**Product:** a hand-operated tensioner for steel strapping

**Who needs it and why**
- Packers who strap crates and pallets in warehouses and yards.
- They loop the strap, pull it tight, then crimp a seal ahead of the tool with the crimper they already own.

**What it must fit**
- Strap 9.5, 12.7, 15.9 and 19.05 mm wide, 0.38 to 0.64 mm thick, two layers overlapped.
- Flat faces of the load only.
- Changing strap width is rare and may take hand tools.

**Targets**
- At least 2 kN in the strap, for no more than 250 N by hand. The tool must stand that 250 N.
- Takes up 0.5 m of slack in one go while the strap is still on its coil, at 25 mm or more per full stroke.
- Loses no more than 3 mm of strap between strokes.
- Goes on and comes off from the side. Opening it to load strap takes one hand and at most 60 N.
- Room for gloved fingers: 100 x 25 mm.
- Can be put back to rest without tightening the strap further.
- No more than 10 mm thick under the strap, because that thickness turns into slack when the tool comes off.
- At most 2.3 kg. Fits a toolbox compartment of 380 x 110 x 100 mm.

**Duty and environment**
- About 100 straps a day, in dust and rain, with gloves.

**Volume and cost**
- 4,000 a year.
- Works cost of 90 euros or less, assembled.
- Processes and suppliers are open.

**Design reasoning**

**What has to be gripped**

Two smooth steel layers lie on top of each other, 0.76 to 1.28 mm thick together. One must stay still while the other slides over it under 2 kN.

My first thought is a slotted drum that winds the strap up. With the strap still on its coil, the drum draws in from both sides, so 0.5 m of slack puts a metre of strap on it. At 0.64 mm thick, that grows a 16 mm drum to 33 mm, and all of it must be unwound before the tool comes off. A toothed wheel that pushes the upper layer over the lower one has no such limit, so I take the wheel. A toothed plug in the foot holds the lower layer.

**Letting the strap do the pressing**

If the teeth can hold 0.75 times the force that presses them, a spring would need about 3.7 kN to drive the strap, and the user would have to open the tool against it. So I hang the wheel in a frame that swings on a pivot above and behind it. The strap drags the wheel rearward, which forces it down.

The pivot is 17 mm behind the nip and 38.7 mm above it, a lean of 24 degrees. Between strokes the nip force is 38.7/17 = 2.3 times the rim force. On the downstroke the hand tends to open the frame, which leaves at worst (38.7 - 16.1)/17 = 1.33 times. The teeth then need a grip of 0.75.

The lean is a compromise:
- At 10 degrees the downstroke factor is 3.3, and layers with a friction of 0.2 would eat two thirds of the pull.
- At 35 degrees it is 0.83, and the teeth would need a grip of 1.2.

**Wheel and lever**

The wheel is 32.2 mm across. A hand on the last 100 mm of the grip pushes about 240 mm from the shaft. Friction between the layers takes about 0.28 of the rim force, so 2 kN in the strap needs 2.8 kN at the rim, or 45 N m, or about 190 N by hand. A 50 mm wheel would need about 290 N.

For strength I take 250 N at 250 mm. That is 62 N m, 3.85 kN at the rim and, along the line from nip to pivot, 3.85/sin 23.7° = 9.6 kN.

The wheel has 72 teeth on each of two crossing 20 degree helices, which leave staggered points. The plug has crossed vee grooves. Both are O1 tool steel at 60 HRC. The plug is a separate piece, because it wears: a spring pin across it lies in a groove of the sole, and a punch frees it.

**The closed gap**

In the empty tool, teeth must not meet teeth. Yet I estimate that the frame sinks up to 0.47 mm as two 0.38 mm layers are bitten at 2 kN, which leaves 0.29 mm. If the frame lands before that, the grip stops growing. I set the gap at 0.15 mm, between a milled land on the frame and a milled pad on the base. Both lie 40 mm ahead of the pivot and the nip only 17 mm, so their errors shrink to 0.43. With 0.05 mm on each face and on the plug's height, the gap varies by 0.05 + 2 x 0.05 x 0.43 = 0.09 mm, which leaves 0.06 mm. Play in the bearings and the wheel's bore lets the wheel hang about 0.1 mm lower, so the teeth can still meet. Closer fits or another gap must be worked out before release.

**Opening with one hand**

The handle lies above a hand loop in the base, and its fork rests on a stop of the frame. Squeezing the two together turns handle and frame as one through 8 degrees, until the shaft meets the edge of its window in the upright. The wheel then stands 2.7 mm off the plug, and the strap guide's lug 2.0 mm above it, enough for 1.28 mm of strap.

A torsion spring of 3 mm wire closes the frame with about 2.6 N m, and 3.3 N m when open. Over 90 mm from the pivot that is 37 N, or 45 N with the hand hard against the front of the loop.

**Driving and holding**

A pawl in the handle's fork drives a ratchet gear on the shaft. The gear has 22 teeth with radial faces. One holding pawl would let the wheel slip back 16.4 degrees. Forty-four teeth would be half as deep, and the 0.8 mm gullet radius would use up their whole face. So two holding pawls, half a tooth apart, share a pin in the frame and catch every 8.2 degrees. With 18 teeth they would catch every 10 degrees. A pawl needs about 2 more to drop in, and the strap would slip 3.4 mm against the 3 allowed.

The worst load on one tooth is 62 N m / 16.3 mm = 3.8 kN. On a 6 mm holding pawl with nearly 1.5 mm of face engaged, that is about 430 MPa, so the gear is hardened to 48 HRC. Bending is worst where the gullet begins, 1.05 mm below the load. The sloping back leaves the tooth 2.4 mm thick there, and over the pawl's 6 mm that comes to about 700 MPa, roughly half of what the steel yields at when so hard. Each pawl's pin lies outside the tangent, and the load draws the pawl in. A tail on the drive pawl lets the thumb lift it, so that the handle can come down without feeding strap.

**Four widths, one guide**

The upright guides the strap's far edge. A guide on a bronze bushing outside the frame takes the near edge and leaves 19.5 mm. Turned a quarter, its finger leaves 10 mm, and 13.2 or 16.4 mm when a set screw locks it further out. Four loose guides would get lost.

**Making 4,000 a year to a price**

The frame has three walls, a hood and a stop. Milled from solid, it would start as a 2.1 kg block, more than the whole tool weighs. Base, frame and handle are therefore investment cast in 42CrMo4 and toughened, and only fits and gap faces are machined. The guide is cast steel. Casting also lets me hollow the sole, which saves about 85 g, and give the handle a ribbed neck.

The shaft is sawn from hexagon bar, whose flats stay as the wheel's seat. From there its steps fall toward the far end, so it enters from the strap side. Only the strap-side journal gets a bushing, which comes out to let the hexagon pass. The soft PVC grip is moulded over the finished handle. Rings, set screw and spring pin are bought. Steel parts are blackened and the pivots oiled.

**Order of assembly**

1. Seat the plug in the foot and pin it.
2. Put the support spring on the base's hub and the wheel beside the upright.
3. Pin the holding pawls, with their springs, into the frame.
4. Bring the frame over the wheel and press in the support pin.
5. Put the gear between the frame's walls, and bring the handle, with its pawl, over it.
6. Push the shaft through everything.
7. Slide on guide and bushing, and fit the two rings.

The support spring and the gear have only 0.2 to 0.3 mm of room on each side, which suits hand assembly.

**Check against the brief**

- Widths: met, with channels of 10, 13.2, 16.4 and 19.5 mm.
- 2 kN for 250 N: met on paper at about 190 N. The teeth's grip of 0.75 is to be tested on strap.
- Standing 250 N: not shown yet. The tooth and pawl faces are worked out above; the gullet's notch effect, fatigue, the pawl pins and the castings still have to be. A proof load on the whole tool is to be tested.
- Take-up: met. Length is unlimited, and a full stroke of 129 degrees carries seven teeth, or 7 x 360/22 = 114.5 degrees and 32.2 mm. The catch asked for below shortens the stroke, but even six teeth give 98.2 degrees and 27.6 mm, against 25.
- Loss between strokes: too close to call. With the 2 degrees that a pawl needs to drop in, the worst case is 180/22 + 2 = 10.2 degrees, or 2.9 mm against 3. The 2 degrees are an estimate and must still be checked on a sample, as half a degree more uses up the margin.
- Side loading: met, with 2.0 mm under the lug for 1.28 mm of strap.
- Opening force: 45 N for loading, as drawn. Whether the same hand can also draw back the catch, within 60 N, must still be checked. Freeing the wheel under full tension can take up to 2 kN x 38.7 mm = 77 N m, or about 290 N at the grip's end. That is more than the 250 N the tool has to stand, so an easier release must be designed.
- Finger room: met, at 29 mm high, and about 113 mm long between the rounded corners over a height of 25 mm, against 100 x 25 mm. The squeezed grip comes within about 4.5 mm of the loop, so the hand must go round both.
- Return to rest: met on paper, with about 3.5 N on the thumb tail. The drive pawl's spring is drawn in its seat: its leg reaches 22.2 + 6.2 + 0.5 = 28.9 mm behind the shaft, where the fork's bridge begins at 29 mm, and its hook lies 0.2 mm behind the pawl.
- Under the strap: met, at 8.7 mm over the plug, of 10 allowed.
- Mass and size: met, at 2.0 kg of 2.3, and 328 x 96 x 87 mm for a compartment of 380 x 110 x 100 mm.
- Duty: wear of the teeth is to be tested. Nothing is sealed, so dust and rain call for regular oiling.
- Cost: not costed, so the 90 euros are unproven until castings, machining and assembly have been priced. The castings, the single guide and the bought small parts serve it.

Three more weak spots remain. There is no tension limiter, so a strong push can break the smallest strap. As on other hand tensioners, a warning on the tool and in its instructions calls for goggles, gloves, a stand beside the strap's line and a lighter pull on 9.5 mm strap. On the tool it is lasered into the blackened top of the rear foot, on the side of the hand loop that the strap doesn't cover. The flat there, about 38 x 20 mm, takes five lines of 2.5 mm letters, too shallow to be drawn. Pushing past the end of a stroke opens the wheel. A catch at the rear of the hand loop must stop the grip before the fork reaches its stop, until the hand draws it back to open; what stroke that costs has to be worked out. And the wheel, 11 mm wide, grips only part of the widest strap. Whether that holds 2 kN stays open until the grip is tested at that width; if it doesn't, wheel and plug must become wider.

The model below still lacks the catch. That holds up its release, as the catch is there to keep people from harm.

design.py (build123d, millimetres) builds the pieces and their assembly, and ends with product, the parts list, where each made piece names the folder of its shop programs. Its other words: bodies: what moves as one, the first standing still; joins: how the copies of a body hold; joints: a tree, each at 0 in the pose drawn; flexible: thin and springy; stops: copies that meet at the end of a range; followers: pushed along until they touch; springs: their two ends; order: each copy with the way it comes from, and how far; show: about six seconds of the product at work; yearly: how many are made in a year; spec: the ratings, loads, sizes and flows of such a product; tolerances: datums, sizes and fits that matter, by piece.

FILE: design.py
"""Feedwheel tensioner for steel strap 9.5 to 19.05 mm wide.

x = 0 at the shaft, y = 0 at the face that guides the strap's far edge. Angles are seen from the strap side.
"""
from functools import cache
from math import acos, atan2, cos, degrees, hypot, pi, radians, sin, tan

from build123d import *


# Axes; side outlines of frame, handle and guide are measured from the shaft
SHAFT_Z = 25
PIVOT = Vector(17, 22.5)
LIFT, SWING = 8, 129                      # travel of frame and handle
NIP = 0.15                                # keeps wheel and plug apart in the empty tool, and lets their teeth sink into thin strap
NIP_BAND = 0.05                           # plus or minus, on each machined face that sets this gap
GAP = 0.25                                # side play between pieces that pass each other
EDGE = 0.8                                # radius of cast edges

# Bores and fits
JOURNAL, BUSH_D, PIVOT_D = 12.7, 19.05, 12.7
MID_JOURNAL, PIN_D, PAWL_BORE, BOSS_BORE = 15, 6.35, 6.5, 12.8
PLAY = 0.05                               # running clearance, on the diameter
PIN_TIGHT, PIVOT_TIGHT = 0.02, 0.03       # interference of the press fits
CENTRE_D = 2.5                            # centre mark in the support pin

# Base
FOOT_X, FOOT_Y, FOOT_H = (-41, 40), (-35, 8), 8
FOOT_BEVEL = (3.5, 5, 3)                  # front, rear, strap side
REAR_FOOT_X, REAR_FOOT_Y, RAIL_H = (138, 180), (-30, 43), 7
REAR_FOOT_BEVEL = (0, 2.5, 4)
LOOP_X, LOOP_W, LOOP_TOP, LOOP_WALL = 24, 20, 41, 5
SHOULDER_Z, RAMP_X, RAMP, RAMP_R = 31, 49.5, 35, 3
OPENING_X, OPENING_R = 40, (6, 19)        # front of the hand opening, its lower and upper radius
LEG_X, LEG_LEAN, LEG_R = 176.5, 23, 4     # rear leg of the loop, and its inside radius
BLEND_R = 1.5                             # where rail and leg meet the rear foot
UPRIGHT_R, NOSE_X, NOSE_H = 20, -35, 19
LIP = (8, 5, 4.5)                         # keeps the strap down at the nose
REST_X, REST_Z = -26, -5.5                # milled pad on which the frame closes: its front, and its top from the shaft
BOSS_D, BOSS_Y, HUB_D = 23, (-8, FOOT_Y[1]), 18.5
WINDOW_D = 21
NOTCH_X, PAD_X, NOTCH_Z = (-19.5, -5), (-19.5, -8), 7
FINGER_NOTCH_X = (-16, -9.5)              # the notch runs on inward for the guide's finger
MARK_D, MARK_DEPTH, MARK_AT = 6, 0.3, (33.5, 24)
SOLE_WALL, SOLE_DEPTH = 3.5, 3.5          # recesses under rail and rear foot

# Gripper plug
PLUG_AT, PLUG_D, STEM_D, SEAT_Z = (-1.2, -6.75), 12.7, 8, 5.5
PLUG_VEE, PLUG_DEPTH = 60, 1              # the rim is chamfered as deep, so that the strap slides on
PLUG_PITCH, PLUG_GROOVES = 1.2, 10        # each way
KEEPER_D, KEEPER_L, KEEPER_Z = 2.5, 16, 2.5
KEEPER_ROOM = 3.3                         # outside its hole the spring pin opens to 2.9
KEEPER_END = -29                          # punched on to this end of its groove, the pin drops out and frees the plug

# Frame
NEAR_Y, MID_Y, OUTER_Y = (-19.5, -11.5), (19, 26), (49, 55)         # its three walls
HOOD_R, HOOD_WALL, HOOD_STEP = 25, 4, 0.4
HOOD_LIP, HOOD_END = -5, -1.5             # the hood's lower edge (z) and rear edge (x)
LAND_Y = (-1, FOOT_Y[1] + 1)              # milled land under that edge, which meets the base's pad
EAR_R, CHEEK_R, KEY_FLAT, WAIST_Z = 12.5, 12, 12.7, 4.5
BOX_X, BOX_Z = (-32, -28), (-22.5, -2)    # guard ahead of the holding pawls
GROOVE_W, GROOVE_Z = 4.5, 23              # seat of the support spring's leg
STOP_X, STOP_Y, STOP_T = (21.5, 29.5), (21, 29.5), 8      # the fork lands here and lifts the wheel

# Strap guide. As drawn it guides 3/4 inch strap. Turned a quarter, its finger guides 3/8 inch strap,
# and 1/2 or 5/8 inch when it is locked 3.2 or 6.4 further out on the bushing.
GUIDE_W, GUIDE_R, LUG_REACH, LUG_BACK, LUG_TOP = 13, 12.5, 16, 7, 4.7
TOE_W, TOE_H = 7, 1.7
KEY_Z, FINGER_W, FINGER_Y = (-13.5, 3), 3, -10            # behind the rear lug
LOCK_D, LOCK_L, LOCK_Y = 4, 6, -23.5      # set screw in the lower lug

# Shaft and its two rings for a 1/2 inch shaft (5100-50: groove 11.9 x 1, ring 0.9 thick)
SHAFT_Y = (-37, 59)
HEX_AF, HEX_TIP, HEX_BORE, HEX_R = 15.875, 18, 16, 0.5
SQUARE_AF, SQUARE_BORE, SQUARE_R = 12.9, 13, 1.5
HEX_BACK, LEAD_IN = 1, 1.5                # the hexagon ends clear of the upright; cones lead hexagon and flats in
GROOVE_D, RING_GROOVE, RING_T, RING_D, RING_TURN = 11.9, 1, 0.9, 15.2, 245
END_PLAY = 0.5                            # takes up the scatter of the cast frame and guide between the rings

# Feedwheel: a right-hand and a left-hand helix cross and leave staggered points
WHEEL_W, WHEEL_MODULE, WHEEL_TEETH, WHEEL_HELIX, WHEEL_FLANK = 11, 0.4, 72, 20, 25
WHEEL_SHIFT, WHEEL_THINNING = 1, 0.12
POINT_LAND, POINT_FLANK = 0.07, 27        # the point that these leave; its flanks are drawn flat
WHEEL_R = WHEEL_MODULE * (WHEEL_TEETH / 2 / cos(radians(WHEEL_HELIX)) + WHEEL_SHIFT + 1)
ROW = pi * WHEEL_MODULE / 2 / sin(radians(WHEEL_HELIX))   # from one ring of points to the next
ROW_Z = (WHEEL_W + ROW) / 2

# Handle
FORK_Y, SLOT_Y, SLOT_END = (26.3, 48.7), (30.5, 44.5), 37.5
FORK_R = 13
BAR_Y, BAR_D, BAR_RISE, BAR_START, BAR_L = LOOP_W / 2, 16, 1, (79, 48.5), 206
FLANGE_W, FLANGE_T, WEB_T, BLEND_L = 18, 3.5, 8, 15
FORK_TOP = [(0, 10), (21.5, 27.5)]
NECK_TOP = [FORK_TOP[-1], (41, 38.5), (60, 49.5), (BAR_START[0] + 1, 55)]
THROAT = [(BAR_START[0] + 1, 41), (71.5, 36.5), (67.5, 30)]
BELLY = [(66, 26.5), (50, 22)]
ARM_UNDER = [(31, 3), (6, -11.5)]
BRIDGE_X, BRIDGE_TOP = 29, 12             # seat of the pawl spring
CRANK_NEAR, CRANK_FAR = (43, 57), (45, 65)    # where the web swings over from the fork to the bar
FLANGE_NEAR, FLANGE_FAR = (37.5, 60), (45.5, 68)
GRIP_WALL = 1.8

# Ratchet: saw teeth with radial faces; each pawl's pin lies outside the tangent, so that the load draws the pawl in
GEAR_R, GEAR_TEETH, GEAR_DEPTH, GEAR_LAND, GULLET_R = 17, 22, 3, 0.8, 0.8
TOOTH = 360 / GEAR_TEETH
GEAR_W = SLOT_Y[1] - SLOT_Y[0] - 2 * GAP
GEAR_Y = sum(SLOT_Y) / 2
LASH, OVERRUN = 1.5, 3                    # degrees: room for the handle pawl to lift out, and for the long pawl to drop in as a stroke ends
DRIVE_ARM, DRIVE_ANGLE, DRIVE_LEAD, DRIVE_W = 29, 40, 45, 9.5
HOLD_ARM, HOLD_ANGLE, HOLD_W = 26.5, 217, 6
GEAR_TURN = DRIVE_ANGLE - DRIVE_LEAD - LASH
LONG_LEAD = HOLD_ANGLE - (DRIVE_ANGLE - DRIVE_LEAD + 180) - OVERRUN
SHORT_LEAD = LONG_LEAD - TOOTH / 2
DRIVE_LIFT, LONG_LIFT, SHORT_LIFT = 1.15, 3.8, 9.5        # each pawl lies on the back of a tooth
PAWL_R, PAWL_FACE, PAWL_CHIN = 6, 6, 7
PAWL_HUB_D = 9.5                          # each pawl's hub carries its spring, and keeps the pawl in its place along the pin
DRIVE_HUB, HOLD_HUB = GEAR_W - DRIVE_W, (OUTER_Y[0] - MID_Y[1]) / 2 - HOLD_W - GAP
PAWL_SWING = 22                           # until the hook of its spring meets the bridge or the guard
HEAD_D, HEAD_H = 9.5, 1.5                 # heads of the pawl pins

# Thumb tail of the handle pawl
TAIL_T, TAIL_LEAN, TAIL_TIP, TAIL_L = 5.5, 32, (11.5, 44), 22

# Springs: wire, coil radius, pitch, degrees wound, first leg, last leg
SUPPORT_SPRING = (3, 11.25, 3.5, 785, 19, 10)
SUPPORT_LEG, SUPPORT_KNEE = 12.3, 5.8
SUPPORT_PRELOAD, PAWL_PRELOAD = 30, 50    # degrees that each coil is wound up as it sits
PAWL_SPRING = (1, 5.6, 1.1, 942, 10.5, 3)
HOOK_R, HOOK_LEG, HOLD_LEG, DRIVE_LEG = 1.5, 8, 94, 273.5


def polar(r, angle):
    return Vector(r * cos(radians(angle)), r * sin(radians(angle)))


def side(y, z=0):
    """Sketch plane for a side outline; a negative amount extrudes away from the strap side."""
    return Plane.XZ.offset(-y).shift_origin((0, y, z))


def near(shapes, *points):
    return [min(shapes, key=lambda s: s.distance_to(Vector(p))) for p in points]


def rounded(*corners):
    """An outline through corners (x, y), or (x, y, radius) where they are rounded."""
    with BuildSketch() as outline:
        Polygon(*[tuple(c)[:2] for c in corners])
        for x, y, radius in (c for c in map(tuple, corners) if len(c) > 2 and c[2]):
            fillet(near(outline.vertices(), (x, y)), radius)
    return outline.sketch


DRIVE_PIN, HOLD_PIN = polar(DRIVE_ARM, DRIVE_ANGLE), polar(HOLD_ARM, HOLD_ANGLE)
BAR = Plane((BAR_START[0], BAR_Y, BAR_START[1]), x_dir=(0, 1, 0), z_dir=(cos(radians(BAR_RISE)), 0, sin(radians(BAR_RISE))))
GUIDE_Y = NEAR_Y[0] - GUIDE_W
RING_Y = (GUIDE_Y - 0.1, OUTER_Y[1] + END_PLAY + RING_GROOVE)   # far wall of each groove
PLUG_TOP = SHAFT_Z - WHEEL_R - NIP
ROOT, CREST = Vector(GEAR_R - GEAR_DEPTH, 0), polar(GEAR_R, TOOTH - degrees(GEAR_LAND / GEAR_R))     # ends of a tooth's back
FORK_UNDER = Vector(ARM_UNDER[0]) - ARM_UNDER[1]
STOP_SEAT = [(x, ARM_UNDER[1][1] + (x - ARM_UNDER[1][0]) * FORK_UNDER.Y / FORK_UNDER.X) for x in STOP_X]


def bevelled_foot(xs, ys, height, bevel):
    front, rear, strap_side = bevel
    with BuildPart() as foot:
        with BuildSketch(), Locations((xs[0], ys[0])):
            Rectangle(xs[1] - xs[0], ys[1] - ys[0], align=Align.MIN)
        with BuildSketch(Plane.XY.offset(height)), Locations((xs[0] + front, ys[0] + strap_side)):
            Rectangle(xs[1] - xs[0] - front - rear, ys[1] - ys[0] - strap_side, align=Align.MIN)
        loft(ruled=True)
        fillet([e for e in foot.edges() if e.center().Z > 0.1 and e.center().Y < ys[1] - 0.1], EDGE)
    return foot.part


@cache
def base_casting():
    lean, opening_top = tan(radians(LEG_LEAN)), LOOP_TOP - LOOP_WALL
    ramp_foot = (RAMP_X - (LOOP_TOP - SHOULDER_Z) / tan(radians(RAMP)), SHOULDER_Z)
    leg_top, inner_x = (LEG_X - (LOOP_TOP - RAIL_H) * lean, LOOP_TOP), LEG_X - LOOP_WALL / cos(radians(LEG_LEAN))
    lifted = PIVOT - PIVOT.rotate(Axis.Z, -LIFT)          # the shaft meets the window's edge here
    with BuildPart() as base:
        with BuildSketch(side(0)):                        # hand loop
            add(rounded((LOOP_X, 0), (LEG_X, 0), (LEG_X, RAIL_H), (*leg_top, LEG_R + LOOP_WALL), (RAMP_X, LOOP_TOP, RAMP_R), ramp_foot, (LOOP_X, SHOULDER_Z)))
            add(rounded((OPENING_X, RAIL_H, OPENING_R[0]), (inner_x, RAIL_H, LEG_R), (inner_x - (opening_top - RAIL_H) * lean, opening_top, LEG_R),
                        (OPENING_X, opening_top, OPENING_R[1])), mode=Mode.SUBTRACT)
        extrude(amount=-LOOP_W)
        fillet([e for e in base.edges().filter_by(Plane.XZ) if e.center().X > OPENING_X - 1 and e.center().Z > RAIL_H - 0.1], EDGE)
        add(bevelled_foot(FOOT_X, FOOT_Y, FOOT_H, FOOT_BEVEL))
        add(bevelled_foot(REAR_FOOT_X, REAR_FOOT_Y, RAIL_H, REAR_FOOT_BEVEL))
        for x, z in ((REAR_FOOT_X[0], RAIL_H / 2), (inner_x, RAIL_H)):
            fillet(near(base.edges(), (x, 0, z), (x, LOOP_W, z)), BLEND_R)
        with BuildSketch(side(0)):                        # upright
            Polygon((0, 0), (ramp_foot[0], 0), ramp_foot, (PIVOT.X + BOSS_D / 2 - 1, SHAFT_Z + PIVOT.Y), (0, SHAFT_Z + UPRIGHT_R - 1))
            Rectangle(-NOSE_X, NOSE_H, align=(Align.MAX, Align.MIN))
            Rectangle(-REST_X, SHAFT_Z + REST_Z, align=(Align.MAX, Align.MIN))
            with Locations((0, SHAFT_Z)):
                Circle(UPRIGHT_R)
        extrude(amount=-FOOT_Y[1])
        with Locations((NOSE_X, 0, NOSE_H)):
            Box(*LIP, align=(Align.MIN, Align.MAX, Align.MAX))
        for d, (y0, y1) in ((BOSS_D, BOSS_Y), (HUB_D, (NEAR_Y[1] + GAP, MID_Y[0] - GAP))):
            with BuildSketch(side(y0, SHAFT_Z)), Locations(PIVOT):
                Circle(d / 2)
            extrude(amount=y0 - y1)
        fillet(base.edges().filter_by(GeomType.CIRCLE).filter_by(lambda e: abs(e.radius - HUB_D / 2) < 0.01), 0.6)
        with BuildSketch(side(0, SHAFT_Z)), Locations(lifted - lifted.normalized() * (WINDOW_D - MID_JOURNAL + PLAY) / 2):
            Circle(WINDOW_D / 2)
        extrude(amount=-FOOT_Y[1], mode=Mode.SUBTRACT)
        with Locations((PAD_X[0], FOOT_Y[0], 0)):         # pad, and the notch for the guide's toe
            Box(PAD_X[1] - PAD_X[0], 2 * FOOT_BEVEL[2], NOTCH_Z, align=Align.MIN)
        for (x0, x1), y in ((NOTCH_X, NEAR_Y[0]), (FINGER_NOTCH_X, FINGER_Y)):
            with Locations((x0, FOOT_Y[0], NOTCH_Z)):
                Box(x1 - x0, y + 1 - FOOT_Y[0], FOOT_H, align=Align.MIN, mode=Mode.SUBTRACT)
        for y, at in ((0, MARK_AT), (FOOT_Y[0], (sum(PAD_X) / 2, NOTCH_Z / 2))):      # ejector marks
            with BuildSketch(side(y)), Locations(at):
                Circle(MARK_D / 2)
            extrude(amount=-MARK_DEPTH, mode=Mode.SUBTRACT)
        with BuildSketch() as recess:
            with Locations((OPENING_X, SOLE_WALL)):
                Rectangle(REAR_FOOT_X[0] + 10 - OPENING_X, LOOP_W - 2 * SOLE_WALL, align=Align.MIN)
            with Locations((REAR_FOOT_X[0] + SOLE_WALL, REAR_FOOT_Y[0] + 2 * SOLE_WALL)):
                Rectangle(inner_x - REAR_FOOT_X[0] - SOLE_WALL, REAR_FOOT_Y[1] - REAR_FOOT_Y[0] - 3 * SOLE_WALL, align=Align.MIN)
            fillet(recess.vertices(), 3)
        extrude(amount=SOLE_DEPTH, mode=Mode.SUBTRACT)
        fillet([e for e in base.edges(Select.LAST) if e.bounding_box().min.Z > SOLE_DEPTH - 0.1], 1.5)
        with Locations((PLUG_AT[0], KEEPER_END, 0)):      # groove for the plug pin
            Box(KEEPER_ROOM, FOOT_Y[1] - KEEPER_END, KEEPER_Z + KEEPER_ROOM / 2, align=(Align.CENTER, Align.MIN, Align.MIN), mode=Mode.SUBTRACT)
    return base.part


def make_base():
    with BuildPart() as base:
        add(base_casting())
        with Locations(side(NEAR_Y[1], SHAFT_Z)), Locations(PIVOT):
            Hole(BOSS_BORE / 2)
        with Locations((*PLUG_AT, FOOT_H)):
            CounterBoreHole(STEM_D / 2, PLUG_D / 2, FOOT_H - SEAT_Z, FOOT_H)
    return base.part


def frame_wall(hood_r, lower):
    """Side outline of hood and ear above the points of its lower edge."""
    with BuildSketch() as wall:
        with BuildLine():
            CenterArc((0, 0), hood_r, 90, 90)
            Polyline((-hood_r, 0), *lower, (KEY_FLAT, WAIST_Z), PIVOT + polar(EAR_R, -55), PIVOT, (PIVOT.X, hood_r), (0, hood_r))
        make_face()
        with Locations(PIVOT):
            Circle(EAR_R)
        fillet(near(wall.vertices(), (PIVOT.X - EAR_R, hood_r), (KEY_FLAT, WAIST_Z)), 3)
    return wall.sketch


@cache
def frame_casting():
    box_under = [(BOX_X[0], BOX_Z[1]), (BOX_X[0], BOX_Z[0]), (HOLD_PIN.X + PAWL_R, BOX_Z[0])]
    stop_under = [(x, z - STOP_T) for x, z in STOP_SEAT]
    with BuildPart() as frame:
        with BuildSketch(side(NEAR_Y[0])):
            add(frame_wall(HOOD_R, [(-HOOD_R, HOOD_LIP), (-GUIDE_R, HOOD_LIP), (-GUIDE_R, -KEY_FLAT), (KEY_FLAT, -KEY_FLAT)]))
        extrude(amount=NEAR_Y[0] - NEAR_Y[1])
        fillet(frame.faces().sort_by(Axis.Y)[0].edges(), EDGE / 2)
        with BuildSketch(side(NEAR_Y[1])):                # hood
            for r, mode in ((HOOD_R, Mode.ADD), (HOOD_R - HOOD_WALL, Mode.SUBTRACT)):
                Circle(r, mode=mode)
                Rectangle(r, -HOOD_LIP, align=Align.MAX, mode=mode)
            with Locations((HOOD_END, HOOD_LIP)):
                Rectangle(2 * HOOD_R, 2 * HOOD_R, align=(Align.MAX, Align.MIN), mode=Mode.INTERSECT)
        extrude(amount=NEAR_Y[1] - MID_Y[0])
        with Locations((0, MID_Y[0], GROOVE_Z)):
            Box(2 * HOOD_R, GROOVE_W, HOOD_WALL, align=(Align.MAX, Align.MAX, Align.MIN), mode=Mode.SUBTRACT)
        with BuildSketch(side(MID_Y[0])):
            add(frame_wall(HOOD_R + HOOD_STEP, [(-HOOD_R - HOOD_STEP, BOX_Z[1]), *box_under, (KEY_FLAT, -KEY_FLAT + 3)]))
        extrude(amount=MID_Y[0] - MID_Y[1])
        fillet(frame.edges().filter_by(Plane.XZ).filter_by(lambda e: abs(hypot(e.center().X, max(e.center().Z, 0)) - HOOD_R + HOOD_WALL) < 0.01), 1)
        with Locations((-HOOD_R, LAND_Y[0], REST_Z)):     # land
            Box(HOOD_WALL, LAND_Y[1] - LAND_Y[0], HOOD_LIP - REST_Z, align=Align.MIN)
        with BuildSketch(side(STOP_Y[0])):                # bracket and stop for the fork
            Polygon((0, -KEY_FLAT), *stop_under, (STOP_X[1], PIVOT.Y), PIVOT)
        extrude(amount=STOP_Y[0] - MID_Y[1])
        with BuildSketch(side(MID_Y[1])):
            Polygon(*stop_under, *reversed(STOP_SEAT))
        extrude(amount=MID_Y[1] - STOP_Y[1])
        with BuildSketch(side(OUTER_Y[0])):               # outer cheek
            Polygon(*box_under, polar(CHEEK_R, -55), polar(CHEEK_R, 122), (HOLD_PIN.X - 1, BOX_Z[1]))
            Circle(CHEEK_R)
        extrude(amount=OUTER_Y[0] - OUTER_Y[1])
        with Locations((BOX_X[0], MID_Y[1], BOX_Z[0])):   # guard
            Box(BOX_X[1] - BOX_X[0], OUTER_Y[0] - MID_Y[1], BOX_Z[1] - BOX_Z[0], align=Align.MIN)
        front = frame.faces().sort_by(Axis.X)[0].edges().sort_by(Axis.Z)
        fillet(front[0], 3.5)
        fillet(frame.faces().sort_by(Axis.X)[0].edges().sort_by(Axis.Z)[-1], 1.5)
        fillet(near(frame.edges(), *[(BOX_X[0], y, sum(BOX_Z) / 2) for y in (MID_Y[0], OUTER_Y[1])]), EDGE)
    return frame.part


def make_frame():
    with BuildPart() as frame:
        add(frame_casting())
        for at, d, (y0, y1) in (((0, 0), BUSH_D, NEAR_Y), ((0, 0), MID_JOURNAL, MID_Y), ((0, 0), JOURNAL, OUTER_Y),
                                (PIVOT, PIVOT_D, (NEAR_Y[0], MID_Y[1])), (HOLD_PIN, PIN_D, (MID_Y[0], OUTER_Y[1]))):
            with BuildSketch(side(y0)), Locations(at):
                Circle(d / 2)
            extrude(amount=y0 - y1, mode=Mode.SUBTRACT)
    return frame.part


def crank_plan(near_x, far_x, width):
    """Plan of the neck: from the fork's width it swings over to this width on the bar's line."""
    y0, y1, end, ahead = BAR_Y - width / 2, BAR_Y + width / 2, BAR_START[0] + 2, [(1, 0), (1, 0)]
    with BuildSketch() as plan:
        with BuildLine():
            Polyline((far_x[0], FORK_Y[1]), (-FORK_R - 1, FORK_Y[1]), (-FORK_R - 1, FORK_Y[0]), (near_x[0], FORK_Y[0]))
            Spline((near_x[0], FORK_Y[0]), (near_x[1], y0), tangents=ahead, tangent_scalars=(0.7, 0.9))
            Polyline((near_x[1], y0), (end, y0), (end, y1), (far_x[1], y1))
            Spline((far_x[0], FORK_Y[1]), (far_x[1], y1), tangents=ahead, tangent_scalars=(0.7, 0.9))
        make_face()
    return plan.sketch

def bar_body(wall):
    """The round bar with its blend from the neck's section, along z; with a wall, the outside of the grip."""
    r, top = BAR_D / 2 + wall, NECK_TOP[-1][1] - BAR_START[1] + 0.2
    with BuildPart() as bar:
        with BuildSketch() as root:
            Polygon((-WEB_T / 2 - 1, -BAR_D / 2), (WEB_T / 2 + 1, -BAR_D / 2), (FLANGE_W / 2 + 1, top), (-FLANGE_W / 2 - 1, top))
            fillet(root.vertices(), 1.5)
            if wall:
                offset(amount=wall)
        with BuildSketch(Plane.XY.offset(BLEND_L).rotated((0, 0, -90))):
            Circle(r)
        loft()
        with Locations((0, 0, BLEND_L)):
            Cylinder(r, BAR_L + wall - BLEND_L, rotation=(0, 0, -90), align=(Align.CENTER, Align.CENTER, Align.MIN))
        fillet(bar.edges().sort_by(Axis.Z)[-1], r - 2)
    return bar.part

@cache
def handle_casting():
    inside, under = ([(x, z - drop) for x, z in NECK_TOP] for drop in (FLANGE_T / 2, FLANGE_T))
    with BuildPart() as flange:
        with BuildSketch(side(0)):
            with BuildLine():
                Spline(*NECK_TOP)
                Spline(*under)
                Line(NECK_TOP[0], under[0])
                Line(NECK_TOP[-1], under[-1])
            make_face()
        extrude(amount=-OUTER_Y[1])
        extrude(crank_plan(FLANGE_NEAR, FLANGE_FAR, FLANGE_W), amount=BAR_START[0], mode=Mode.INTERSECT)
        top = max(flange.faces().filter_by(lambda f: f.normal_at().Z > 0.5), key=lambda f: f.area)
        fillet(top.edges().filter_by(Axis.Y, reverse=True).filter_by(lambda e: e.bounding_box().size.X > 1), 1.2)
    with BuildPart() as handle:
        with BuildSketch(side(0)):
            with BuildLine():
                Polyline(*ARM_UNDER[-1:], *FORK_TOP, inside[0])
                Polyline(*inside, THROAT[0])
                ThreePointArc(*THROAT)
                FilletPolyline(THROAT[-1], *BELLY, *ARM_UNDER, radius=4)
            make_face()
            Circle(FORK_R)
        extrude(amount=-OUTER_Y[1])
        extrude(crank_plan(CRANK_NEAR, CRANK_FAR, WEB_T), amount=BAR_START[0], both=True, mode=Mode.INTERSECT)
        add(flange.part)
        split(bisect_by=BAR, keep=Keep.BOTTOM)
        add(BAR * bar_body(0))
        with BuildSketch(side(SLOT_Y[0])):                # slot for gear and pawl
            Polygon((-2 * FORK_R, -2 * FORK_R), (BRIDGE_X, -2 * FORK_R), (BRIDGE_X, BRIDGE_TOP), (SLOT_END, BRIDGE_TOP + 6), (SLOT_END, BAR_START[1]), (-2 * FORK_R, BAR_START[1]))
        extrude(amount=SLOT_Y[0] - SLOT_Y[1], mode=Mode.SUBTRACT)
    return handle.part


def make_handle():
    with BuildPart() as handle:
        add(handle_casting())
        with Locations(side(FORK_Y[0])):
            CounterBoreHole(JOURNAL / 2, MID_JOURNAL / 2, GEAR_Y - FORK_Y[0])
            with Locations(DRIVE_PIN):
                Hole(PIN_D / 2)
    return handle.part


def make_grip():
    with BuildPart() as grip:
        add(bar_body(GRIP_WALL))
        add(bar_body(0), mode=Mode.SUBTRACT)
    return grip.part


@cache
def guide_casting():
    toe_x, crotch = TOE_W - GUIDE_R, (LUG_BACK, -LUG_BACK)
    with BuildPart() as guide:
        with BuildSketch(side(GUIDE_Y)) as outline:
            Polygon((-GUIDE_R, 0), (-GUIDE_R, -LUG_REACH - TOE_H), (toe_x, -LUG_REACH - TOE_H), (toe_x, -LUG_REACH), (LUG_BACK, -LUG_REACH), crotch,
                    (LUG_REACH, -LUG_BACK), (LUG_REACH, LUG_TOP), (0, LUG_TOP))
            Circle(GUIDE_R)
            fillet(near(outline.vertices(), (LUG_BACK, -GUIDE_R + 2), (GUIDE_R - 2, -LUG_BACK), (GUIDE_R - 1, LUG_TOP)), 3)
        extrude(amount=-GUIDE_W)
        fillet(guide.faces().sort_by(Axis.Y)[0].edges(), EDGE)
        with Locations((KEY_FLAT + GAP, NEAR_Y[0], KEY_Z[0])):        # key, which lies against the frame, and finger
            Box(LUG_REACH - KEY_FLAT - GAP, NEAR_Y[1] - NEAR_Y[0], KEY_Z[1] - KEY_Z[0], align=Align.MIN)
            Box(LUG_REACH + TOE_H - KEY_FLAT - GAP, FINGER_Y - NEAR_Y[0], FINGER_W, align=Align.MIN)
    return guide.part


def make_guide():
    with BuildPart() as guide:
        add(guide_casting())
        with Locations(side(GUIDE_Y)):
            Hole(BUSH_D / 2)
        with Locations((0, LOCK_Y, -LUG_REACH / 2)):
            Cylinder(LOCK_D / 2, LUG_REACH, mode=Mode.SUBTRACT)
    return guide.part


def turned(*profile):
    """A solid of revolution about z from (diameter, z) corners."""
    with BuildPart() as piece:
        with BuildSketch(Plane.XZ):
            Polygon(*[(d / 2, z) for d, z in profile])
        revolve(axis=Axis.Z)
    return piece.part


def make_guide_screw():
    with BuildPart() as screw:
        add(turned((0, 0), (LOCK_D, 0), (LOCK_D, 0.5 - LOCK_L), (LOCK_D - 1, -LOCK_L), (0, -LOCK_L)))
        with BuildSketch():
            RegularPolygon(LOCK_D / 4, 6, major_radius=False)
        extrude(amount=-2.3, mode=Mode.SUBTRACT)
    return screw.part


BUSH_L, BUSH_SEAT = NEAR_Y[1] - GUIDE_Y, BUSH_D - PLAY
BUSHING = [(BUSH_SEAT - 1, 0), (BUSH_SEAT, 0.5), (BUSH_SEAT, BUSH_L - 0.5), (BUSH_SEAT - 1, BUSH_L)]


def make_bushing():
    """It slips into frame and guide, and comes out to let the hexagon pass."""
    return turned((JOURNAL, 0), *BUSHING, (JOURNAL, BUSH_L))


def make_shaft():
    """Along z, which points to the strap side: z = -y."""
    end, mid = JOURNAL - PLAY, MID_JOURNAL - PLAY
    far, front, square_end, hex_end = -SHAFT_Y[1], -SHAFT_Y[0], GAP - SLOT_Y[1], GAP + WHEEL_W
    with BuildPart() as shaft:
        add(turned((0, far), (end - 1.6, far), (end, far + 0.8), (end, square_end), (mid, square_end + LEAD_IN), (mid, HEX_BACK), (HEX_TIP, HEX_BACK + LEAD_IN),
                   (HEX_TIP, hex_end), (end, hex_end), (end, front - 0.8), (end - 1.6, front), (0, front)))
        with BuildSketch():
            RegularPolygon(HEX_AF / 2, 6, major_radius=False)
        extrude(amount=-far, both=True, mode=Mode.INTERSECT)
        with BuildSketch(Plane.XY.offset(-SLOT_Y[0])):    # drive flats
            Circle(mid)
            Rectangle(SQUARE_AF, SQUARE_AF, mode=Mode.SUBTRACT)
        extrude(amount=SLOT_Y[0] - SLOT_Y[1], mode=Mode.SUBTRACT)
        for y in RING_Y:
            add(turned((GROOVE_D, -y), (mid, -y), (mid, RING_GROOVE - y), (GROOVE_D, RING_GROOVE - y)), mode=Mode.SUBTRACT)
    return shaft.part


def make_feedwheel():
    helix, depth = radians(WHEEL_HELIX), 2.25 * WHEEL_MODULE
    half, rows = POINT_LAND / 2 + (depth + PLAY) * tan(radians(POINT_FLANK)), round(WHEEL_W / 2 / ROW) + 1
    with BuildPart() as point:
        with BuildSketch(Plane.YZ.offset(WHEEL_R - depth - PLAY)):
            Polygon((half / cos(helix), 0), (0, half / sin(helix)), (-half / cos(helix), 0), (0, -half / sin(helix)))
        extrude(amount=depth + PLAY, taper=POINT_FLANK)
    with BuildPart() as wheel:
        Cylinder(WHEEL_R - depth, 3 * WHEEL_W)
        with Locations(*[Pos(0, 0, ROW_Z + k * ROW) * Rot(0, 0, k * 180 / WHEEL_TEETH) for k in range(-rows, rows)]), PolarLocations(0, WHEEL_TEETH):
            add(point.part)
        with BuildSketch() as blank:
            Circle(WHEEL_R + 1)
            RegularPolygon(HEX_BORE / 2, 6, major_radius=False, mode=Mode.SUBTRACT)
            fillet(blank.faces()[0].inner_wires()[0].vertices(), HEX_R)
        extrude(amount=WHEEL_W, mode=Mode.INTERSECT)
    return wheel.part


def make_gear():
    with BuildPart() as gear:
        with BuildSketch():
            Circle(GEAR_R)
            with PolarLocations(0, GEAR_TEETH):
                add(rounded((ROOT.X, 0, GULLET_R), (GEAR_R + 1, 0), CREST + (CREST - ROOT) / 4), mode=Mode.SUBTRACT)
            RectangleRounded(SQUARE_BORE, SQUARE_BORE, SQUARE_R, mode=Mode.SUBTRACT)
        extrude(amount=GEAR_W)
    return gear.part


@cache
def pawl_casting(arm, lead, width, hub, tail=False):
    """The eye is at the origin and the gear's centre at (-arm, 0); the nose fills the gap at a face lead degrees further round. The hub ends at z = hub."""
    tip, head, chin = (p.rotate(Axis.Z, -lead) - (arm, 0) for p in (ROOT, ROOT + (PAWL_FACE, 0), ROOT + (CREST - ROOT).normalized() * PAWL_CHIN))
    tangent = lambda p, way: polar(PAWL_R, degrees(atan2(p.Y, p.X)) + way * degrees(acos(PAWL_R / p.length)))
    with BuildPart() as pawl:
        with BuildSketch() as outline:
            Polygon(tangent(chin, -1), chin, tip, head, tangent(head, 1))
            Circle(PAWL_R)
            fillet(near(outline.vertices(), tip), GULLET_R + PLAY)
            fillet(near(outline.vertices(), head), EDGE)
            fillet(near(outline.vertices(), chin), 4)
            if tail:
                top, down = (Vector(TAIL_TIP) - DRIVE_PIN).rotate(Axis.Z, -DRIVE_ANGLE), polar(1, TAIL_LEAN - 90 - DRIVE_ANGLE)
                across, knee = down.rotate(Axis.Z, 90) * TAIL_T / 2, top + down * TAIL_L
                Polygon(top + across, top - across, knee - across, tangent(knee + across, -1), knee + across)
                fillet(near(outline.vertices(), top + across, top - across, knee + across, knee - across), 1.8)
        extrude(amount=width)
        with BuildSketch():
            Circle(PAWL_HUB_D / 2)
        extrude(amount=hub)
        fillet(near(pawl.edges(), (PAWL_HUB_D / 2, 0, width if hub > 0 else 0)), 0.5)
    return pawl.part


def make_pawl(*shape):
    with BuildPart() as pawl:
        add(pawl_casting(*shape))
        Hole(PAWL_BORE / 2)
    return pawl.part


HANDLE_PAWL = (DRIVE_ARM, DRIVE_LEAD, DRIVE_W, -DRIVE_HUB, True)
LONG_PAWL, SHORT_PAWL = (HOLD_ARM, LONG_LEAD, HOLD_W, -HOLD_HUB), (HOLD_ARM, SHORT_LEAD, HOLD_W, HOLD_W + HOLD_HUB)
SUPPORT_L, DRIVE_PIN_L, HOLD_PIN_L = MID_Y[1] - NEAR_Y[0], FORK_Y[1] - FORK_Y[0], OUTER_Y[1] - MID_Y[0]


def make_support_pin():
    d = PIVOT_D + PIVOT_TIGHT
    return turned((0, 0), (d - 2, 0), (d, 1), (d, SUPPORT_L - 1), (d - 2, SUPPORT_L), (CENTRE_D, SUPPORT_L), (0, SUPPORT_L - CENTRE_D / 2))


def make_pawl_pin(length):
    d = PIN_D + PIN_TIGHT
    return turned((0, -HEAD_H), (HEAD_D, -HEAD_H), (HEAD_D, 0), (d, 0), (d, length - 0.5), (d - 1, length), (0, length))


PLUG = [(STEM_D - 1, 0), (STEM_D - GAP, 0.4), (STEM_D - GAP, SEAT_Z), (PLUG_D - GAP, SEAT_Z),
        (PLUG_D - GAP, PLUG_TOP - PLUG_DEPTH), (PLUG_D - GAP - 2 * PLUG_DEPTH, PLUG_TOP)]


def make_plug():
    half = PLUG_DEPTH * tan(radians(PLUG_VEE / 2))
    with BuildPart() as plug:
        add(turned((0, 0), *PLUG, (0, PLUG_TOP)))
        for plane in (Plane.XZ, Plane.YZ):                # crossed vee grooves leave points
            with BuildSketch(plane), Locations((0, PLUG_TOP)), GridLocations(PLUG_PITCH, 0, PLUG_GROOVES, 1):
                Polygon((0, -PLUG_DEPTH), (half, 0), (-half, 0))
            extrude(amount=PLUG_D, both=True, mode=Mode.SUBTRACT)
        with Locations(side(0, KEEPER_Z)):
            Hole(KEEPER_D / 2)
    return plug.part


def make_plug_pin():
    with BuildPart() as pin:
        with BuildSketch():
            Circle(KEEPER_D / 2)
            Circle(KEEPER_D / 2 - 0.5, mode=Mode.SUBTRACT)
            Rectangle(KEEPER_D, 0.3, align=(Align.MIN, Align.CENTER), mode=Mode.SUBTRACT)
        extrude(amount=KEEPER_L)
    return pin.part


def make_ring():
    lugs = [polar(RING_D / 2 - 0.2, a) for a in (-13, 13)]
    with BuildPart() as ring:
        with BuildSketch():
            with Locations((-0.35, 0)):
                Circle(RING_D / 2 - 0.35)
            with Locations(*lugs):
                Circle(1.4)
                Circle(0.6, mode=Mode.SUBTRACT)
            Circle(GROOVE_D / 2, mode=Mode.SUBTRACT)
            Rectangle(RING_D, 1, align=(Align.MIN, Align.CENTER), mode=Mode.SUBTRACT)
        extrude(amount=RING_T)
    return ring.part


def coil_rise(sizes):
    return sizes[2] * sizes[3] / 360


def spring_path(sizes, bend):
    """A right-hand coil about z, entered along +y at (radius, 0, 0), then one bend (feed before it, angle, radius, along the axis) and the last leg."""
    _, radius, pitch, wound, first, last = sizes
    feed, angle, knee, axial = bend
    toward = Vector(0, 0, 1) if axial else polar(1, wound)
    with BuildLine() as path:
        run = Line((radius, -first, 0), (radius, 0, 0))
        for a in (wound * k / 16 for k in range(1, 17)):
            run = TangentArc(run @ 1, polar(radius, a) + (0, 0, pitch * a / 360), tangent=run % 1)
        ahead = run % 1
        if feed:
            run = Line(run @ 1, run @ 1 + ahead * feed)
        run = TangentArc(run @ 1, run @ 1 + (ahead * sin(radians(angle)) + toward * (1 - cos(radians(angle)))) * knee, tangent=ahead)
        Line(run @ 1, run @ 1 + (run % 1) * last)
    return path.wire()


def wound_spring(sizes, bend):
    path = spring_path(sizes, bend)
    with BuildPart() as spring:
        with BuildSketch(Plane(path @ 0, z_dir=path % 0)):
            Circle(sizes[0] / 2)
        sweep(path=path)
    return spring.part


SUPPORT_BEND = (0, SUPPORT_LEG + SUPPORT_SPRING[3] % 360, SUPPORT_KNEE, False)        # turns the last leg level, into its groove
HOOK_BEND = (HOOK_LEG, 90, HOOK_R, True)


def make_support_spring():
    return wound_spring(SUPPORT_SPRING, SUPPORT_BEND)


def make_pawl_spring():
    return wound_spring(PAWL_SPRING, HOOK_BEND)


def make_left_pawl_spring():
    return mirror(make_pawl_spring(), Plane.XY)


def at(point, y, turn=0):
    """Place on an axis across the tool: the piece's z points to the strap side."""
    return side(y, SHAFT_Z).location * Pos(point) * Rot(0, 0, turn)


AXIS, ON_SHAFT = Vector(0, 0), Pos(0, 0, SHAFT_Z)
DRIVE_Y, LONG_Y, SHORT_Y = SLOT_Y[0] + GAP + DRIVE_W, GEAR_Y + PLAY + HOLD_W, GEAR_Y - PLAY
COIL_L = coil_rise(PAWL_SPRING) + PAWL_SPRING[0] / 2 + GAP
SUPPORT_SPRING_AT = at(PIVOT, BOSS_Y[1] + SUPPORT_SPRING[0] / 2 + 3 * PLAY, 270 - SUPPORT_LEG) * Rot(180, 0, 0)
DRIVE_SPRING_AT = at(DRIVE_PIN, DRIVE_Y + COIL_L, DRIVE_LEG + 90)
LONG_SPRING_AT = at(HOLD_PIN, LONG_Y + COIL_L, HOLD_LEG + 90)
SHORT_SPRING_AT = at(HOLD_PIN, SHORT_Y - HOLD_W - COIL_L, HOLD_LEG + 90)

if __name__ == "__main__":
    ring, pawl_spring = make_ring(), make_pawl_spring()
    assembly = Compound(children=[
        Location() * make_base(),  # Base-1
        Pos(PLUG_AT) * make_plug(),  # Plug-1
        Pos(PLUG_AT[0], PLUG_AT[1] + KEEPER_L / 2, KEEPER_Z) * Rot(90, 0, 0) * make_plug_pin(),  # Plug pin-1
        ON_SHAFT * make_frame(),  # Frame-1
        at(PIVOT, MID_Y[1]) * make_support_pin(),  # Support pin-1
        SUPPORT_SPRING_AT * make_support_spring(),  # Support spring-1
        ON_SHAFT * make_guide(),  # Strap guide-1
        Pos(0, LOCK_Y, SHAFT_Z - BUSH_SEAT / 2 - LOCK_L) * Rot(180, 0, 0) * make_guide_screw(),  # Guide screw-1
        at(AXIS, NEAR_Y[1]) * make_bushing(),  # Bushing-1
        at(AXIS, 0, GEAR_TURN) * make_shaft(),  # Shaft-1
        at(AXIS, -GAP, GEAR_TURN) * make_feedwheel(),  # Feedwheel-1
        at(AXIS, SLOT_Y[1] - GAP, GEAR_TURN) * make_gear(),  # Ratchet gear-1
        *[at(AXIS, y - PLAY, RING_TURN) * ring for y in RING_Y],  # Retaining ring
        ON_SHAFT * make_handle(),  # Handle-1
        ON_SHAFT * BAR.location * make_grip(),  # Grip-1
        at(DRIVE_PIN, DRIVE_Y, DRIVE_ANGLE + DRIVE_LIFT) * make_pawl(*HANDLE_PAWL),  # Handle pawl-1
        at(DRIVE_PIN, FORK_Y[1]) * make_pawl_pin(DRIVE_PIN_L),  # Handle pawl pin-1
        at(HOLD_PIN, LONG_Y, HOLD_ANGLE + LONG_LIFT) * make_pawl(*LONG_PAWL),  # Long pawl-1
        at(HOLD_PIN, SHORT_Y, HOLD_ANGLE + SHORT_LIFT) * make_pawl(*SHORT_PAWL),  # Short pawl-1
        at(HOLD_PIN, OUTER_Y[1]) * make_pawl_pin(HOLD_PIN_L),  # Holding pawl pin-1
        DRIVE_SPRING_AT * pawl_spring,  # Pawl spring-1
        LONG_SPRING_AT * pawl_spring,  # Pawl spring-2
        SHORT_SPRING_AT * make_left_pawl_spring(),  # Left pawl spring-1
    ])


def spot(point, y):
    return [point.X, y, point.Y + SHAFT_Z]


def made(folder, material, finish="blackened steel"):
    return {"folder": folder, "material": material, "finish": finish}


def hinge(name, on, moves, point, way, **more):
    return {"name": name, "type": "hinge", "on": on, "moves": moves, "at": spot(point, 0), "axis": way, **more}


def sprung(copy, place, path, carrier, moved):
    first, last = (list((place * Pos(path @ end)).position) for end in (0, 1))
    return {"copy": copy, "from": [carrier, first], "to": [moved, last]}


def gauged(datum, face):
    return {"datums": [datum], "features": [{"at": face, "place": NIP_BAND}]}


def put(copy, way, travel):
    return {"put": [copy], "from": way, "travel": travel}


CW, CCW = [0, 1, 0], [0, -1, 0]
NEAR, FAR, FRONT, REAR, ABOVE, BELOW = [0, -1, 0], [0, 1, 0], [-1, 0, 0], [1, 0, 0], [0, 0, 1], [0, 0, -1]
HOOK_PATH, STROKE = spring_path(PAWL_SPRING, HOOK_BEND), 5 * TOOTH
REST_AT, SEAT_R = (HOOD_WALL / 2 - HOOD_R, FOOT_Y[1] / 2), (STEM_D + PLUG_D) / 4
product = {
    "name": "Feedwheel tensioner for steel strap",
    "yearly": 4000,
    "pieces": {
        "Base": made("base", "alloy steel 42CrMo4"),
        "Frame": made("frame", "alloy steel 42CrMo4"),
        "Handle": made("handle", "alloy steel 42CrMo4"),
        "Strap guide": made("guide", "cast steel"),
        "Grip": made("grip", "PVC", "#b02428 plastic"),                  # soft, plasticised PVC
        "Shaft": made("shaft", "alloy steel 42CrMo4"),
        "Bushing": made("bushing", "phosphor bronze", "bronze"),
        "Feedwheel": made("feedwheel", "tool steel O1"),
        "Plug": made("plug", "tool steel O1"),
        "Ratchet gear": made("gear", "alloy steel 42CrMo4"),
        "Handle pawl": made("handle_pawl", "alloy steel 42CrMo4"),
        "Long pawl": made("long_pawl", "alloy steel 42CrMo4"),
        "Short pawl": made("short_pawl", "alloy steel 42CrMo4"),
        "Support pin": made("support_pin", "alloy steel 42CrMo4"),
        "Handle pawl pin": made("handle_pawl_pin", "alloy steel 42CrMo4"),
        "Holding pawl pin": made("holding_pawl_pin", "alloy steel 42CrMo4"),
        "Support spring": made("support_spring", "spring steel"),         # all springs are music wire
        "Pawl spring": made("pawl_spring", "spring steel"),
        "Left pawl spring": made("left_pawl_spring", "spring steel"),
        "Guide screw": {"bought": f"ISO4026 M{LOCK_D}x{LOCK_L}", "finish": "blackened steel"},
        "Plug pin": {"bought": "spring pin ISO 8752 2.5 x 16", "material": "spring steel", "finish": "blackened steel"},
        "Retaining ring": {"bought": "external retaining ring 5100-50 for a 1/2 inch shaft", "material": "spring steel", "finish": "blackened steel", "flexible": True},
    },
    "bodies": {
        "base": ["Base-1", "Plug-1", "Plug pin-1", "Support spring-1"],
        "frame": ["Frame-1", "Support pin-1", "Strap guide-1", "Guide screw-1", "Bushing-1", "Holding pawl pin-1", "Pawl spring-2", "Left pawl spring-1"],
        "shaft": ["Shaft-1", "Feedwheel-1", "Ratchet gear-1", "Retaining ring-1", "Retaining ring-2"],
        "handle": ["Handle-1", "Grip-1", "Handle pawl pin-1", "Pawl spring-1"],
        "handle pawl": ["Handle pawl-1"], "long pawl": ["Long pawl-1"], "short pawl": ["Short pawl-1"],
    },
    "joins": [
        # The plug pin holds by its own spring and is drawn as fitted
        ["Plug pin-1", "Plug-1", "press"], ["Support pin-1", "Frame-1", "press"], ["Holding pawl pin-1", "Frame-1", "press"],
        ["Handle pawl pin-1", "Handle-1", "press"], ["Grip-1", "Handle-1", "overmould"],
        ["Retaining ring-1", "Shaft-1", "snap"], ["Retaining ring-2", "Shaft-1", "snap"],
    ],
    "joints": [
        hinge("lift", "base", "frame", PIVOT, CW, range=[0, LIFT]),                               # the support spring closes it
        hinge("feed", "frame", "shaft", AXIS, CW, holds_by=["Long pawl-1", "Ratchet gear-1"]),    # one way only; long and short pawl hold by turns
        hinge("pump", "frame", "handle", AXIS, CCW, range=[0, SWING], holds_by="hand"),           # it rides on the shaft; its angle is taken from the frame
        hinge("drive click", "handle", "handle pawl", DRIVE_PIN, CCW, range=[-DRIVE_LIFT, PAWL_SWING - DRIVE_LIFT]),
        hinge("long click", "frame", "long pawl", HOLD_PIN, CCW, range=[-LONG_LIFT, PAWL_SWING - LONG_LIFT]),
        hinge("short click", "frame", "short pawl", HOLD_PIN, CCW, range=[-SHORT_LIFT, PAWL_SWING - SHORT_LIFT]),
    ],

    "stops": [
        {"joint": "lift", "at": 0, "between": ["Frame-1", "Base-1"]}, {"joint": "lift", "at": LIFT, "between": ["Shaft-1", "Base-1"]},
        {"joint": "pump", "at": 0, "between": ["Handle-1", "Frame-1"]}, {"joint": "pump", "at": SWING, "between": ["Handle-1", "Frame-1"]},
    ],
    "followers": [{"joint": joint, "between": [pawl, "Ratchet gear-1"], "toward": -1}
                  for joint, pawl in (("drive click", "Handle pawl-1"), ("long click", "Long pawl-1"), ("short click", "Short pawl-1"))],

    "springs": [
        sprung("Support spring-1", SUPPORT_SPRING_AT, spring_path(SUPPORT_SPRING, SUPPORT_BEND), "base", "frame"),
        sprung("Pawl spring-1", DRIVE_SPRING_AT, HOOK_PATH, "handle", "handle pawl"),
        sprung("Pawl spring-2", LONG_SPRING_AT, HOOK_PATH, "frame", "long pawl"),
        sprung("Left pawl spring-1", SHORT_SPRING_AT, HOOK_PATH.mirror(Plane.XY), "frame", "short pawl"),
    ],
    "order": [
        {"put": ["Base-1"]}, put("Plug-1", ABOVE, 60), put("Plug pin-1", FAR, 30), put("Support spring-1", FAR, 15), put("Feedwheel-1", NEAR, 40),
        {"group": "short pawl", "steps": [{"put": ["Short pawl-1"]}, put("Left pawl spring-1", NEAR, 10)]},
        {"group": "long pawl", "steps": [{"put": ["Long pawl-1"]}, put("Pawl spring-2", FAR, 10)]},
        {"group": "frame", "steps": [{"put": ["Frame-1"]}, put("@short pawl", BELOW, 30), put("@long pawl", BELOW, 30), put("Holding pawl pin-1", FAR, 40)]},
        put("@frame", FRONT, 75), put("Support pin-1", NEAR, 50), put("Ratchet gear-1", REAR, 45),
        {"group": "handle pawl", "steps": [{"put": ["Handle pawl-1"]}, put("Pawl spring-1", FAR, 10)]},
        {"group": "handle", "steps": [{"put": ["Handle-1"]}, put("Grip-1", list(BAR.z_dir), BAR_L + 10), put("@handle pawl", FRONT, 45), put("Handle pawl pin-1", FAR, 25)]},
        {"put": ["@handle"], "path": [[35, 0, 35], [0, 0, 40]]}, put("Shaft-1", NEAR, 100),
        {"group": "guide", "steps": [{"put": ["Strap guide-1"]}, put("Bushing-1", NEAR, 25), put("Guide screw-1", BELOW, 10)]},
        put("@guide", NEAR, 30), put("Retaining ring-1", NEAR, 10), put("Retaining ring-2", FAR, 10),
    ],
    "show": [
        {"move": {"lift": LIFT}, "seconds": 0.8}, {"move": {"lift": 0}, "seconds": 0.7},
        {"move": {"pump": STROKE}, "seconds": 1}, {"move": {"pump": 0, "feed": STROKE}, "seconds": 1.3},
        {"move": {"pump": STROKE}, "seconds": 1}, {"move": {"pump": 0, "feed": 2 * STROKE}, "seconds": 1.3},
    ],
    "tolerances": {
        "Base": gauged([PLUG_AT[0] + SEAT_R, PLUG_AT[1], SEAT_Z], [*REST_AT, SHAFT_Z + REST_Z]),
        "Frame": gauged([0, sum(NEAR_Y) / 2, BUSH_D / 2], [*REST_AT, REST_Z]),
        "Plug": gauged([SEAT_R, 0, SEAT_Z], [0, 0, PLUG_TOP]),
    },
    "spec": {"size": [328, 96, 87], "grams": 2000,
             "loads": [{"joint": "pump", "newtons": 250}, {"joint": "feed", "newton_metres": 62}]},
}
